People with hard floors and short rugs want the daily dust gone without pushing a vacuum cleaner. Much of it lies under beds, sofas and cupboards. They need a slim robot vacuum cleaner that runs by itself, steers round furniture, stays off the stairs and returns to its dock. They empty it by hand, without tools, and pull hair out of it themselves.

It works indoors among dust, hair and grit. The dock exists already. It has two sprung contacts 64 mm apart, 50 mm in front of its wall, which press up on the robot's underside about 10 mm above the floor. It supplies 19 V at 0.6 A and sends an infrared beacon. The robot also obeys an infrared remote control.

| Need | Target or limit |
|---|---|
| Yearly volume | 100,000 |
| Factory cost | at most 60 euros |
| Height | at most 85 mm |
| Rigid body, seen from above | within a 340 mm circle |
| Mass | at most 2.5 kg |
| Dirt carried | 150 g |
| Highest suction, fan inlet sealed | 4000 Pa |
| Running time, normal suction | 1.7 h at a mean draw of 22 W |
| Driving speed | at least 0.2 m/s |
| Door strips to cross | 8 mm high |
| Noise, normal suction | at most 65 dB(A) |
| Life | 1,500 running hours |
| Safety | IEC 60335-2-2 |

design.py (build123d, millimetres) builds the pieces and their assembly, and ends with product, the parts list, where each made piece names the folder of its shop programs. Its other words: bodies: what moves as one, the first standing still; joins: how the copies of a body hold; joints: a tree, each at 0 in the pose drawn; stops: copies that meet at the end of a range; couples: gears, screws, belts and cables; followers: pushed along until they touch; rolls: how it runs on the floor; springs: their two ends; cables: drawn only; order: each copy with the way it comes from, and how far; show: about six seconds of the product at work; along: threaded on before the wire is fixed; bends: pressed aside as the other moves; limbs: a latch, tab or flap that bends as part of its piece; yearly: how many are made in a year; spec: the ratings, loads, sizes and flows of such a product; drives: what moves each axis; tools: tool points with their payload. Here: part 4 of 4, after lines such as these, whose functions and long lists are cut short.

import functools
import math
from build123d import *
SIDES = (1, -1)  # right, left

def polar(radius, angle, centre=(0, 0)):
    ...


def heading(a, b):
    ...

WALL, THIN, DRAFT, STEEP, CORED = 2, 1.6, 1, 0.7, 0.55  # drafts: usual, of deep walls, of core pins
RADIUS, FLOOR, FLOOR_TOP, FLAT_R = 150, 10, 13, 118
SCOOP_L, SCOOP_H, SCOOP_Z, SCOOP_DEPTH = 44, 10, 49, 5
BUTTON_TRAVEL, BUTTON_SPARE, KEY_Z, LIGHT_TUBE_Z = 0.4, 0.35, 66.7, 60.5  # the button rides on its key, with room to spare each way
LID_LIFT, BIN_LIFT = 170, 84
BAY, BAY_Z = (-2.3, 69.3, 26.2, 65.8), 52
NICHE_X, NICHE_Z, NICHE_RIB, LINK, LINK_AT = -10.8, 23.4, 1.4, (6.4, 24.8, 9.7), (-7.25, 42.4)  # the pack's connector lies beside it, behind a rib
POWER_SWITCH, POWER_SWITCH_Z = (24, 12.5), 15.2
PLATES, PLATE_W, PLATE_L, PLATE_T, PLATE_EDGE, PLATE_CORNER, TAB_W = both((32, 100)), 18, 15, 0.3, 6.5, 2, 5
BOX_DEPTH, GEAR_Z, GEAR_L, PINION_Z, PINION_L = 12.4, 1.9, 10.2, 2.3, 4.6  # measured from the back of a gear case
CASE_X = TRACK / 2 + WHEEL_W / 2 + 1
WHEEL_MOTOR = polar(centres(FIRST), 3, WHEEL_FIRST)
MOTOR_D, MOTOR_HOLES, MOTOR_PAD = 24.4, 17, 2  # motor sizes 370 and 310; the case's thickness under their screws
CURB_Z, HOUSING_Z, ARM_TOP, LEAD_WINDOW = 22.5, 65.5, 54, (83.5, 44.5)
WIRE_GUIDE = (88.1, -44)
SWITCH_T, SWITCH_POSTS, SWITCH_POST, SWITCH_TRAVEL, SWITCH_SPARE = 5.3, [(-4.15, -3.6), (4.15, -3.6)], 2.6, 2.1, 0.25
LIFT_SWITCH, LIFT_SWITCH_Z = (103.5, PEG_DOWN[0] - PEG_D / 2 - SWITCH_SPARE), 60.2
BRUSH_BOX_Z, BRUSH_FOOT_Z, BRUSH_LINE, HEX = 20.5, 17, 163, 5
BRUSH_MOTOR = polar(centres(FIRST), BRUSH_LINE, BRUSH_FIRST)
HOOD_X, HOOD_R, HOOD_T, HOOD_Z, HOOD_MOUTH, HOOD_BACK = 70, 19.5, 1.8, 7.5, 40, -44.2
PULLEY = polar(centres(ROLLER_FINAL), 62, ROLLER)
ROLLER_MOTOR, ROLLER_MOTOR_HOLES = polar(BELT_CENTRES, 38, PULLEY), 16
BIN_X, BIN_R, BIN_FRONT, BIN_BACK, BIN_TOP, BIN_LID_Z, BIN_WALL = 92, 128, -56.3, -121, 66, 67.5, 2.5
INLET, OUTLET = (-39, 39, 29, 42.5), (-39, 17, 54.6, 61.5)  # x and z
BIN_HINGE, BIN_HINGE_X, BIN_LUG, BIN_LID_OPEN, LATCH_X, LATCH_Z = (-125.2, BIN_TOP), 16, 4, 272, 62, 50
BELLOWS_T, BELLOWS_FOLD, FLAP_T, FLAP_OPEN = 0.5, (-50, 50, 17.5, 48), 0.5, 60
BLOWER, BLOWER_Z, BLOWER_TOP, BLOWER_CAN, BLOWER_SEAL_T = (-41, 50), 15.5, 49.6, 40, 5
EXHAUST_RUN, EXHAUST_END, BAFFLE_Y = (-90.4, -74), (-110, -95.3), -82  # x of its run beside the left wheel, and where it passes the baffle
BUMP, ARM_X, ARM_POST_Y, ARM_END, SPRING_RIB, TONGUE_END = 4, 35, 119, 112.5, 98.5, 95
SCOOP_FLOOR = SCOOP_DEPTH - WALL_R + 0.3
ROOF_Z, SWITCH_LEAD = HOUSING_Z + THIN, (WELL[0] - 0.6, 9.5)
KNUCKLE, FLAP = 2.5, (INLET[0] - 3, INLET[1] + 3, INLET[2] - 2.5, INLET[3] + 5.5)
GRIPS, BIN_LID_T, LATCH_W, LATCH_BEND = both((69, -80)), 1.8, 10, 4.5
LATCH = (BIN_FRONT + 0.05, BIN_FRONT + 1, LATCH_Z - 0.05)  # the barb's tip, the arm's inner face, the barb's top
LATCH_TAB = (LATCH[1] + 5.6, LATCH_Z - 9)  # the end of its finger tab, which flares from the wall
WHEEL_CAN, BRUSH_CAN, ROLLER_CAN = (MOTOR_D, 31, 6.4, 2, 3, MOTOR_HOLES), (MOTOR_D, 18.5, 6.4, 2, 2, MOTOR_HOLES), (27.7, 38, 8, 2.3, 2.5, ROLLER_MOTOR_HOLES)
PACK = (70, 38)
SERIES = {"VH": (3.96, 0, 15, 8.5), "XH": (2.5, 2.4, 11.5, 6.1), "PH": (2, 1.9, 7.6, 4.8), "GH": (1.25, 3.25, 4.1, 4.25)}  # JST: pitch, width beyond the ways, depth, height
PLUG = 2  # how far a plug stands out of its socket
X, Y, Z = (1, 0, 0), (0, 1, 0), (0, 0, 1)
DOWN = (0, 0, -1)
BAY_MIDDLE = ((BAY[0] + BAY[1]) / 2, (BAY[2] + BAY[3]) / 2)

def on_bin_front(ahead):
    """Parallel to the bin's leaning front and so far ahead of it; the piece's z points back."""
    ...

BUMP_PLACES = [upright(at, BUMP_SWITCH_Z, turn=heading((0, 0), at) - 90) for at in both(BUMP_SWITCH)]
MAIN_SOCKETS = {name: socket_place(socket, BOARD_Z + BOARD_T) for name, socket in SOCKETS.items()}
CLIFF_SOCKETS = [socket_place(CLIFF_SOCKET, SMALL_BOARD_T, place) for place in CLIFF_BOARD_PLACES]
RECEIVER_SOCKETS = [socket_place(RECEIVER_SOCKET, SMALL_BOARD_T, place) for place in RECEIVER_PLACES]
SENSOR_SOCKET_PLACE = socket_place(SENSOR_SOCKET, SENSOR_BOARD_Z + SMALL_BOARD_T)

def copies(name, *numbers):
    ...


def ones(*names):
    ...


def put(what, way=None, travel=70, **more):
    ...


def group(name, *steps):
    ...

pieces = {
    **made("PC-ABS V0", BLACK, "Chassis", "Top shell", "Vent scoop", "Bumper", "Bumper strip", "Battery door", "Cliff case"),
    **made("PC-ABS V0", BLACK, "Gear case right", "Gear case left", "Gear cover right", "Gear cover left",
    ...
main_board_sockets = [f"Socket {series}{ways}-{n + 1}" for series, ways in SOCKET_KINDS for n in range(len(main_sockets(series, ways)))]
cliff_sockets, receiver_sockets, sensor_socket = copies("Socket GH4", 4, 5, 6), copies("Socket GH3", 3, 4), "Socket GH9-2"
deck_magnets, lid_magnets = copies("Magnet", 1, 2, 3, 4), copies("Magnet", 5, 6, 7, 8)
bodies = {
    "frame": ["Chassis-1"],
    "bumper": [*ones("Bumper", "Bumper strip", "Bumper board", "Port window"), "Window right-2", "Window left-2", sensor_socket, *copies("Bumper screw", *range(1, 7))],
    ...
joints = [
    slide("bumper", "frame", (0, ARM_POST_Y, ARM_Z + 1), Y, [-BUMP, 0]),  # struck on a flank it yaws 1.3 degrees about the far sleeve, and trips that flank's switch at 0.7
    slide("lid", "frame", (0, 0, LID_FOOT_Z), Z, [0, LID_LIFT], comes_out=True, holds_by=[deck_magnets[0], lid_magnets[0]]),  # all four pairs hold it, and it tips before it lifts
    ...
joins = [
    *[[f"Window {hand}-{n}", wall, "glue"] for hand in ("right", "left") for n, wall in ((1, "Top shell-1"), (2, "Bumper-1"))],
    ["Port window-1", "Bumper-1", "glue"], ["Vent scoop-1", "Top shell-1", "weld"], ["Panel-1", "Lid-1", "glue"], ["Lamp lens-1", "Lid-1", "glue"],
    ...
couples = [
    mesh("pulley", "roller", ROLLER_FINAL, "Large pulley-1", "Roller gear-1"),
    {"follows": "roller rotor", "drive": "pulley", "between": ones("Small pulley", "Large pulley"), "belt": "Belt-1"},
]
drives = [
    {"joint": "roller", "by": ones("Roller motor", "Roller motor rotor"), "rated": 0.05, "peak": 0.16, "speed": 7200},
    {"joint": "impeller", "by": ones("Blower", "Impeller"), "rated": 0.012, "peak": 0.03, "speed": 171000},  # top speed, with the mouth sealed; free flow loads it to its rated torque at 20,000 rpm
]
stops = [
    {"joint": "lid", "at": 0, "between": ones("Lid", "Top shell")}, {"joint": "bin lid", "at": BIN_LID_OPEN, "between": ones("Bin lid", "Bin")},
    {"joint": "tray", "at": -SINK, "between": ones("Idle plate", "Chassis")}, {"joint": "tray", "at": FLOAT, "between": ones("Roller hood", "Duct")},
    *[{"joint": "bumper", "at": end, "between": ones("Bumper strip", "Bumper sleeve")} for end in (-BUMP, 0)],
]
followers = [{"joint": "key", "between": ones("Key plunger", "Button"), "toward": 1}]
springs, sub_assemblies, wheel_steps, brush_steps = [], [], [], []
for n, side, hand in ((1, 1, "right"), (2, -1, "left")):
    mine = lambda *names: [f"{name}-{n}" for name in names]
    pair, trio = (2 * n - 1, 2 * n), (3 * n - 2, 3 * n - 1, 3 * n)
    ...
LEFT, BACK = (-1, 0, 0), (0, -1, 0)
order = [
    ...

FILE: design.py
    group("main board", put("Main board-1"), put(main_board_sockets, Z, 10), put(ones("Key switch", "Key plunger"), Z, 10)),
    group("bumper board", put("Bumper board-1"), put(sensor_socket, Z, 10)),
    *[group(f"receiver {n}", put(f"Receiver board-{n}"), put(socket, Z, 10)) for n, socket in enumerate(receiver_sockets, 1)],
    *[group(f"cliff sensor {n}", put(f"Cliff board-{n}"), put(socket, Z, 10), put(f"Cliff case-{n}", DOWN, 10), put(copies("Cliff lens", 2 * n - 1, 2 * n), DOWN, 10))
      for n, socket in enumerate(cliff_sockets, 1)],
    group("bumper", put("Bumper-1"), put("Window right-2", (-1, 1, 0), 20), put("Window left-2", (1, 1, 0), 20), put("Port window-1", Y, 10), put("@bumper board", DOWN, 30),
          put("Bumper strip-1", DOWN, 30), put(copies("Bumper screw", *range(1, 7)), DOWN, 40), put(copies("Bumper spring", 1, 2), BACK, 20)),
    group("lid", put("Lid-1"), put(lid_magnets, DOWN, 10), put("Button-1", Z, 15), put("Panel-1", Z, 10), put("Lamp lens-1", Z, 10)),
    group("top", put("Top shell-1"), put("Window right-1", (1, -1, 0), 20), put("Window left-1", (-1, -1, 0), 20), put("Vent scoop-1", Y, 15), put(deck_magnets, Z, 10)),
    group("bin lid", put("Bin lid-1"), put("Bin lid seal-1", DOWN, 20)),
    group("filter", put("Filter tray-1"), put("Filter seal-1", Y, 10), put("Filter mesh-1", Z, 30), put("Filter foam-1", Z, 30), put("Pleated filter-1", Z, 30)),
    group("bin", put("Bin-1"), put("Bin gasket-1", Y, 10), put("Inlet flap-1", BACK, 15), put("@filter", Z, 30), put("@bin lid", Z, 20), put("Bin pin-1", X, 15), put("Bin pin-2", LEFT, 15)),
    put("Chassis-1"),
    put(copies("Charging plate", 1, 2), DOWN, 15), put("Power switch-1", DOWN, 30), put("@caster", DOWN, 40),
    *[put(f"@cliff sensor {n}", Z, 40) for n in (1, 2, 3)], put(copies("Cliff screw", 1, 2, 3), Z, 20), put(copies("Bumper buffer", 1, 2), Z, 20),
    *[put(f"@receiver {n}", Z, 20) for n in (1, 2)], put(copies("Receiver screw", 1, 2), Z, 20),
    put("@tray", Z), put(copies("Tray screw", 1, 2), Z, 40),
    *wheel_steps,
    put("@exhaust", Z, 50), put("Exhaust screw-1", DOWN, 25),
    put("Blower cup-1", Z, 50), put(ones("Blower", "Impeller"), Z, 50), put("Blower seal-1", Z, 20), put("@duct", Z, 20), put(copies("Duct screw", 1, 2, 3), Z, 25),
    put("@bumper", Z), put(copies("Bumper sleeve", 1, 2), Z, 60), put(copies("Sleeve screw", 1, 2), Z, 60),
    put("@main board", Z, 20), put(copies("Board screw", 1, 2, 3, 4), Z, 20),
    put("@top", Z, 50), put(copies("Shell screw", *range(1, 9)), DOWN, 60), put("@bin", Z), put("@lid", Z, 20),
    put("@battery", DOWN, 50), put("Battery connector-1", DOWN, 20), put("Battery door-1", DOWN, 15), put(copies("Door screw", 1, 2), DOWN, 20),
    {"put": ["@roller"], "path": [[-6.2, 0, 0], [0, 0, -45]]}, put("@guard", DOWN, 30),
    *brush_steps,
]

# Electrics
# Battery rail: the pack gives 14.4 V (16.8 V full) and 6 A at most, through its connector under the door, a 5 A fuse and the rocker switch, which cuts every drive.
# Charge rail: 19 V from the dock through the two plates to a CN3704 charger, which needs no controller: 0.6 A up to 16.8 V, a trickle into a flat pack, and none into a hot one.
# Logic rail: 3.3 V, 0.4 A, from a step-down converter on the main board, which also carries the key and the lamp.
# Wheel motors: one DRV8870 bridge each, limited to 0.66 A, which is their peak torque. A shorted motor is the brake. Motor and one-channel encoder share a lead.
# Lift switches: a lead each; the switch closes when the wheel hangs, and the controller stops every drive.
# Roller motor (cut off at 2 A) and brush motors (at 0.3 A): one low-side transistor, shunt and free-wheel diode each, on two-core leads,
# behind resettable fuses (1.1 A, 0.2 A) that open on a stall if transistor or controller fails. The brush motors are poled opposite ways, so that both sweep inward.
# Blower (2.4 A): its own driver, with supply, speed command and speed signal in one lead. The controller stops it when another drive stalls, to spare the fuse.
# Bump switches, cliff sensors, receivers and bumper board: a lead each to inputs of the controller. Leads between boards join pin 1 to pin 1.
CORES = {"r": "red plastic", "k": "black plastic", "w": "white plastic", "y": "yellow plastic", "b": "blue plastic"}


def plug(place, body="frame", offset=0):
    """Where wires leave the plug in that socket: body, and a plane whose x points along them and whose y lies across them."""
    return body, Plane(place * Pos(PLUG, offset, 2.3))


def loom(cores, d, start, way, ends, twisted=False):
    """Cores side by side, pin 1 first, from a plug through points of the frame to the same pins of another plug, or to (body, point, direction) for each core.

    A twisted loom makes half a turn on its way.
    """
    (body, mouth), spread = start, [k - (len(cores) - 1) / 2 for k in range(len(cores))]
    to_plug = isinstance(ends, tuple)
    pitch = SERIES["GH"][0] if to_plug else 1.4 * d
    points = [mouth.origin, *map(Vector, way), ends[1].origin if to_plug else Vector(ends[0][1])]
    row, rows, axes = mouth.y_dir, [], []
    for before, after in zip(points, points[2:]):
        along = (after - before).normalized()
        row = (row - along * row.dot(along)).normalized()
        rows.append(row)
        axes.append(Axis((0, 0, 0), along))
    if to_plug:
        twisted = ends[1].y_dir.dot(row) < 0
        ends = [(ends[0], ends[1].origin + ends[1].y_dir * (pitch * k), -ends[1].x_dir) for k in spread]
    else:
        ends = sorted(ends, key=lambda end: row.dot(Vector(end[1])), reverse=twisted)
    if twisted:
        rows = [row.rotate(axis, 180 * n / (len(rows) + 1)) for n, (row, axis) in enumerate(zip(rows, axes), 1)]
    plain = lambda *vectors: [[round(v, 2) for v in vector] for vector in vectors]
    return [
        {"d": d, "finish": CORES[core], "through": [[body, *plain(mouth.origin + mouth.y_dir * (pitch * k), mouth.x_dir)],
                                                   *[["frame", *plain(point + row * (1.05 * d * k))] for point, row in zip(points[1:], rows)], [end[0], *plain(*end[1:])]]}
        for core, k, end in zip(cores, spread, ends)
    ]


def on_side(side, *points):
    return [(side * x, y, z) for x, y, z in points]


def board_plug(name, offset=0):
    return plug(MAIN_SOCKETS[name], offset=offset)


brush_tags = [(*polar(way * (MOTOR_D / 2 - 3), BRUSH_LINE, BRUSH_MOTOR), BRUSH_BOX_Z + BOX_DEPTH + THIN + BRUSH_CAN[1] + 2) for way in SIDES]
roller_tags = [(HOOD_X - ROLLER_CAN[1] - 2, *polar(way * (ROLLER_CAN[0] / 2 - 3), heading(PULLEY, ROLLER_MOTOR), ROLLER_MOTOR)) for way in SIDES]
plate_tab = (PLATES[0][0] - TAB_W / 2, PLATES[0][1] + PLATE_L / 2 - 1.6, FLOOR_TOP + 0.8)
link_x, link_pins = LINK_AT[0] + 0.4, [FLOOR_TOP + LINK[2] / 2 + 3 * k for k in (1, 0, -1)]  # minus, thermistor, plus, from the top
cables = [
    *loom("kyr", 1.8, board_plug("battery"), [(20.3, 19, 57.5), (18, 16.5, 48), (6, 15, 38), (-5, 14, 27), (LINK_AT[0], 21, 19.2)],
          [("frame", (link_x, LINK_AT[1] - LINK[1] / 2, z), Y) for z in link_pins]),
    *[{"d": 1.8, "finish": CORES[core], "through": [["frame", [link_x, LINK_AT[1] + LINK[1] / 2, z], list(Y)], ["frame", [BAY_MIDDLE[0] - PACK[0] / 2, BAY[3] - 5.8, z + 0.6], list(X)]]}
      for core, z in zip("kyr", link_pins)],
    *loom("rr", 1.8, board_plug("power switch"), [(30, 19, 59), (28, 12.5, 55), (25, 11.5, 44)], [("frame", (POWER_SWITCH[0] + 3.5 * k, POWER_SWITCH[1], POWER_SWITCH_Z + 17.1), DOWN) for k in SIDES]),
    *loom("rkyb", 1.3, board_plug("blower"), [(-0.8, 20, 57), (-1, 19.5, 48), (-3.5, 19.5, 37), (-8, 22, 29.4), (-17, 27, 27.6)], [("frame", (*polar(BLOWER_CAN / 2, angle, BLOWER), 25), (*polar(1, angle + 180), 0)) for angle in (-42, -38, -34, -30)]),
    *loom("kr", 1.3, board_plug("roller"), [(10.5, 19, 58), (13, 9, 52), (19, 3, 47)], [("tray", tag, X) for tag in roller_tags]),
    *loom("kr", 1, board_plug("right brush"), [(62, 84, 61), (59, 89, 62)], [("frame", tag, DOWN) for tag in brush_tags]),
    *loom("kr", 1, board_plug("left brush"), [(-37, 115, 60), (-50, 115, 62), (-57, 102, 62)], [("frame", tag, DOWN) for tag in on_side(-1, *brush_tags)], twisted=True),
    *loom("r", 1.2, board_plug("charge", -1), [(18, 115.5, 54), (25, 113, 34), (25.5, 108, 19)], [("frame", plate_tab, (0.8, 0, -0.6))]),
    *loom("k", 1.2, board_plug("charge", 1), [(12, 115.5, 53), (-14, 115, 42), (-25.5, 111, 31), (-25.5, 107.5, 19)], [("frame", *on_side(-1, plate_tab), (-0.8, 0, -0.6))]),
    *loom("rkwyybbyk", 0.8, board_plug("bumper"), [(-1, 115, 56.5), (-4, 118, 48), (-9, 122.5, 43), (-14, 127.5, 45.5)], plug(SENSOR_SOCKET_PLACE, "bumper")),
    *loom("rkwy", 0.8, board_plug("nose cliff"), [(27, 116.5, 56), (25, 122, 43), (19, 129, 33), (11, 132, 31)], plug(CLIFF_SOCKETS[0])),
    *loom("rky", 0.8, board_plug("right receiver"), [(66, 16, 62), (83, -14, 64.5), (*WIRE_GUIDE, 63), (88.5, -51, 62.5), (97, -57, 62), (113, -66, 56), (116.5, -76, 49)], plug(RECEIVER_SOCKETS[0])),
    *loom("rky", 0.8, board_plug("left receiver"), [(-31, 74.5, 59.5), (-52, 74, 59), (-66, 58, 60), (-72, 20, 58), (-80, -40, 56), (-99, -66, 60), (sum(EXHAUST_END) / 2, BAFFLE_Y, 64),
                                                    (-100, -93, 62), (-89, -105.5, 58), (-84.5, -111, 52)], plug(RECEIVER_SOCKETS[1])),
]
for side, hand, cliff, bump_place in zip(SIDES, ("right", "left"), CLIFF_SOCKETS[1:], BUMP_PLACES):
    to_wheel = [(79, 50, 61.5)] if side > 0 else [(-52, 87, 62), (-72, 70, 63), (-79, 53, 62.5)]
    to_lift = [(80, 37, 61)] if side > 0 else [(-39, 76.5, 62), (-54, 76, 62), (-68, 56, 63.5), (-78, 36, 62)]
    to_cliff = [(80, 64.5, 58), (92, 66, 47)] if side > 0 else [(-27, 116, 58), (-51, 114, 55), (-73, 102.5, 50), (-88, 74, 42)]
    to_bump = [(57, 82, 62.5), (75, 79, 56)] if side > 0 else [(-18, 117, 54), (-50, 116, 47.5), (-75, 102, 44), (-85, 84, 42)]
    encoder = [(side * (CASE_X - WHEEL_CAN[1] - 1.4), *polar(9.5, angle, WHEEL_MOTOR)) for angle in range(-130, -95, 8)]
    bump_tags = [("frame", tuple((bump_place * Pos(5.1 * k, -9.5, SWITCH_T / 2)).position), Plane(bump_place).y_dir) for k in SIDES]
    cables += [
        *loom("rkwyb", 0.9, board_plug(f"{hand} wheel"), [*to_wheel, *on_side(side, (LEAD_WINDOW[0] - 3, LEAD_WINDOW[1], 55.5), (78.5, 45.5, 42), (78, 43, 30), (78, 35, 26.5))],
              [(f"{hand} arm", pad, (side * 0.5, 0, 0.85)) for pad in encoder]),
        *loom("wk", 0.8, board_plug(f"{hand} lift"), [*to_lift, *on_side(side, (86, 26, 62), (87.5, 15, 60.5), (*SWITCH_LEAD, 60.5), (97.5, 9.8, 61))],
              [("frame", (side * LIFT_SWITCH[0] + 5.1 * k, LIFT_SWITCH[1] - 8.8, LIFT_SWITCH_Z - 2.4), (0, 0.3, -0.95)) for k in SIDES]),
        *loom("wk", 0.8, board_plug(f"{hand} bump"), [*to_bump, *on_side(side, (93, 76, 41))], bump_tags),
        *loom("rkwy", 0.8, board_plug(f"{hand} cliff"), [*to_cliff, *on_side(side, (100, 60, 38), (107, 58, 31.5))], plug(cliff)),
    ]

product = {
    "name": "Slim robot vacuum cleaner",
    "yearly": 100000,
    "pieces": pieces,
    "bodies": bodies,
    "joins": joins,
    "joints": joints,
    "stops": stops,
    "couples": couples,
    "followers": followers,
    "springs": springs,
    "drives": drives,
    "cables": cables,
    "bends": [["Bellows-1", "Roller hood-1"], *[[buffer, "Bumper strip-1"] for buffer in copies("Bumper buffer", 1, 2)]],
    "limbs": [
        *[{"name": f"{hand} latch", "of": "Bin lid-1", "box": [[x - 6, BIN_FRONT - 0.1, LATCH_TAB[1] - 2], [x + 6, LATCH_TAB[0] + 1, BIN_LID_Z - 0.5]],
           "at": [x, LATCH[1] + 1, BIN_LID_Z], "axis": list(X), "range": [0, LATCH_BEND]} for hand, x in (("right", LATCH_X), ("left", -LATCH_X))],
        {"name": "flap", "of": "Inlet flap-1", "box": [[FLAP[0] - 1, FLAP[2] - 1, -1], [FLAP[1] + 1, INLET[3], 1]],
         "at": list((on_bin_front(-BIN_WALL) * Pos(0, INLET[3], FLAP_T / 2)).position), "axis": list(LEFT), "range": [0, FLAP_OPEN]},
    ],
    "rolls": {"along": list(Y), "wheels": [["right wheel", "Tyre-1"], ["left wheel", "Tyre-2"], ["caster roller", "Caster roller-1"]]},
    "tools": [{"on": "Bin-1", "at": [0, -88, 25], "payload_kg": 0.15}],
    "order": order,
    "show": [
        {"move": {"button": -BUTTON_TRAVEL}, "seconds": 0.3},
        {"move": {"button": 0}, "light": True, "seconds": 0.3},
        {"move": {"roll": 250, "right brush": 900, "left brush": -900, "roller": -2160, "impeller": -3600}, "seconds": 2.2, "steady": True},
        {"move": {"bumper": -BUMP}, "seconds": 0.2},
        {"move": {"roll": 0, "bumper": 0, "caster": 180, "right brush": 1440, "left brush": -1440, "roller": -3600, "impeller": -6120}, "seconds": 1.6, "steady": True},
        {"move": {"lid": LID_LIFT}, "seconds": 0.8},
        {"move": {"bin": BIN_LIFT}, "seconds": 0.8},
    ],
    "spec": {
        "grams": 2200,
        "size": [None, None, 75], "volts": 14.4, "watts": 22, "run_hours": 1.7,  # at usual suction; full suction takes some 45 W
        "flows": [
            {"of": "air", "in": [0, -41, 33], "out": [0, -88, 25], "open": {"flap": FLAP_OPEN}, "shut": {"flap": 0}, "bore": 10},
            {"of": "air", "in": [-10, -80, 60], "out": [0, SCOOP_FLOOR - 2, SCOOP_Z], "bore": 4},
        ],
    },
}
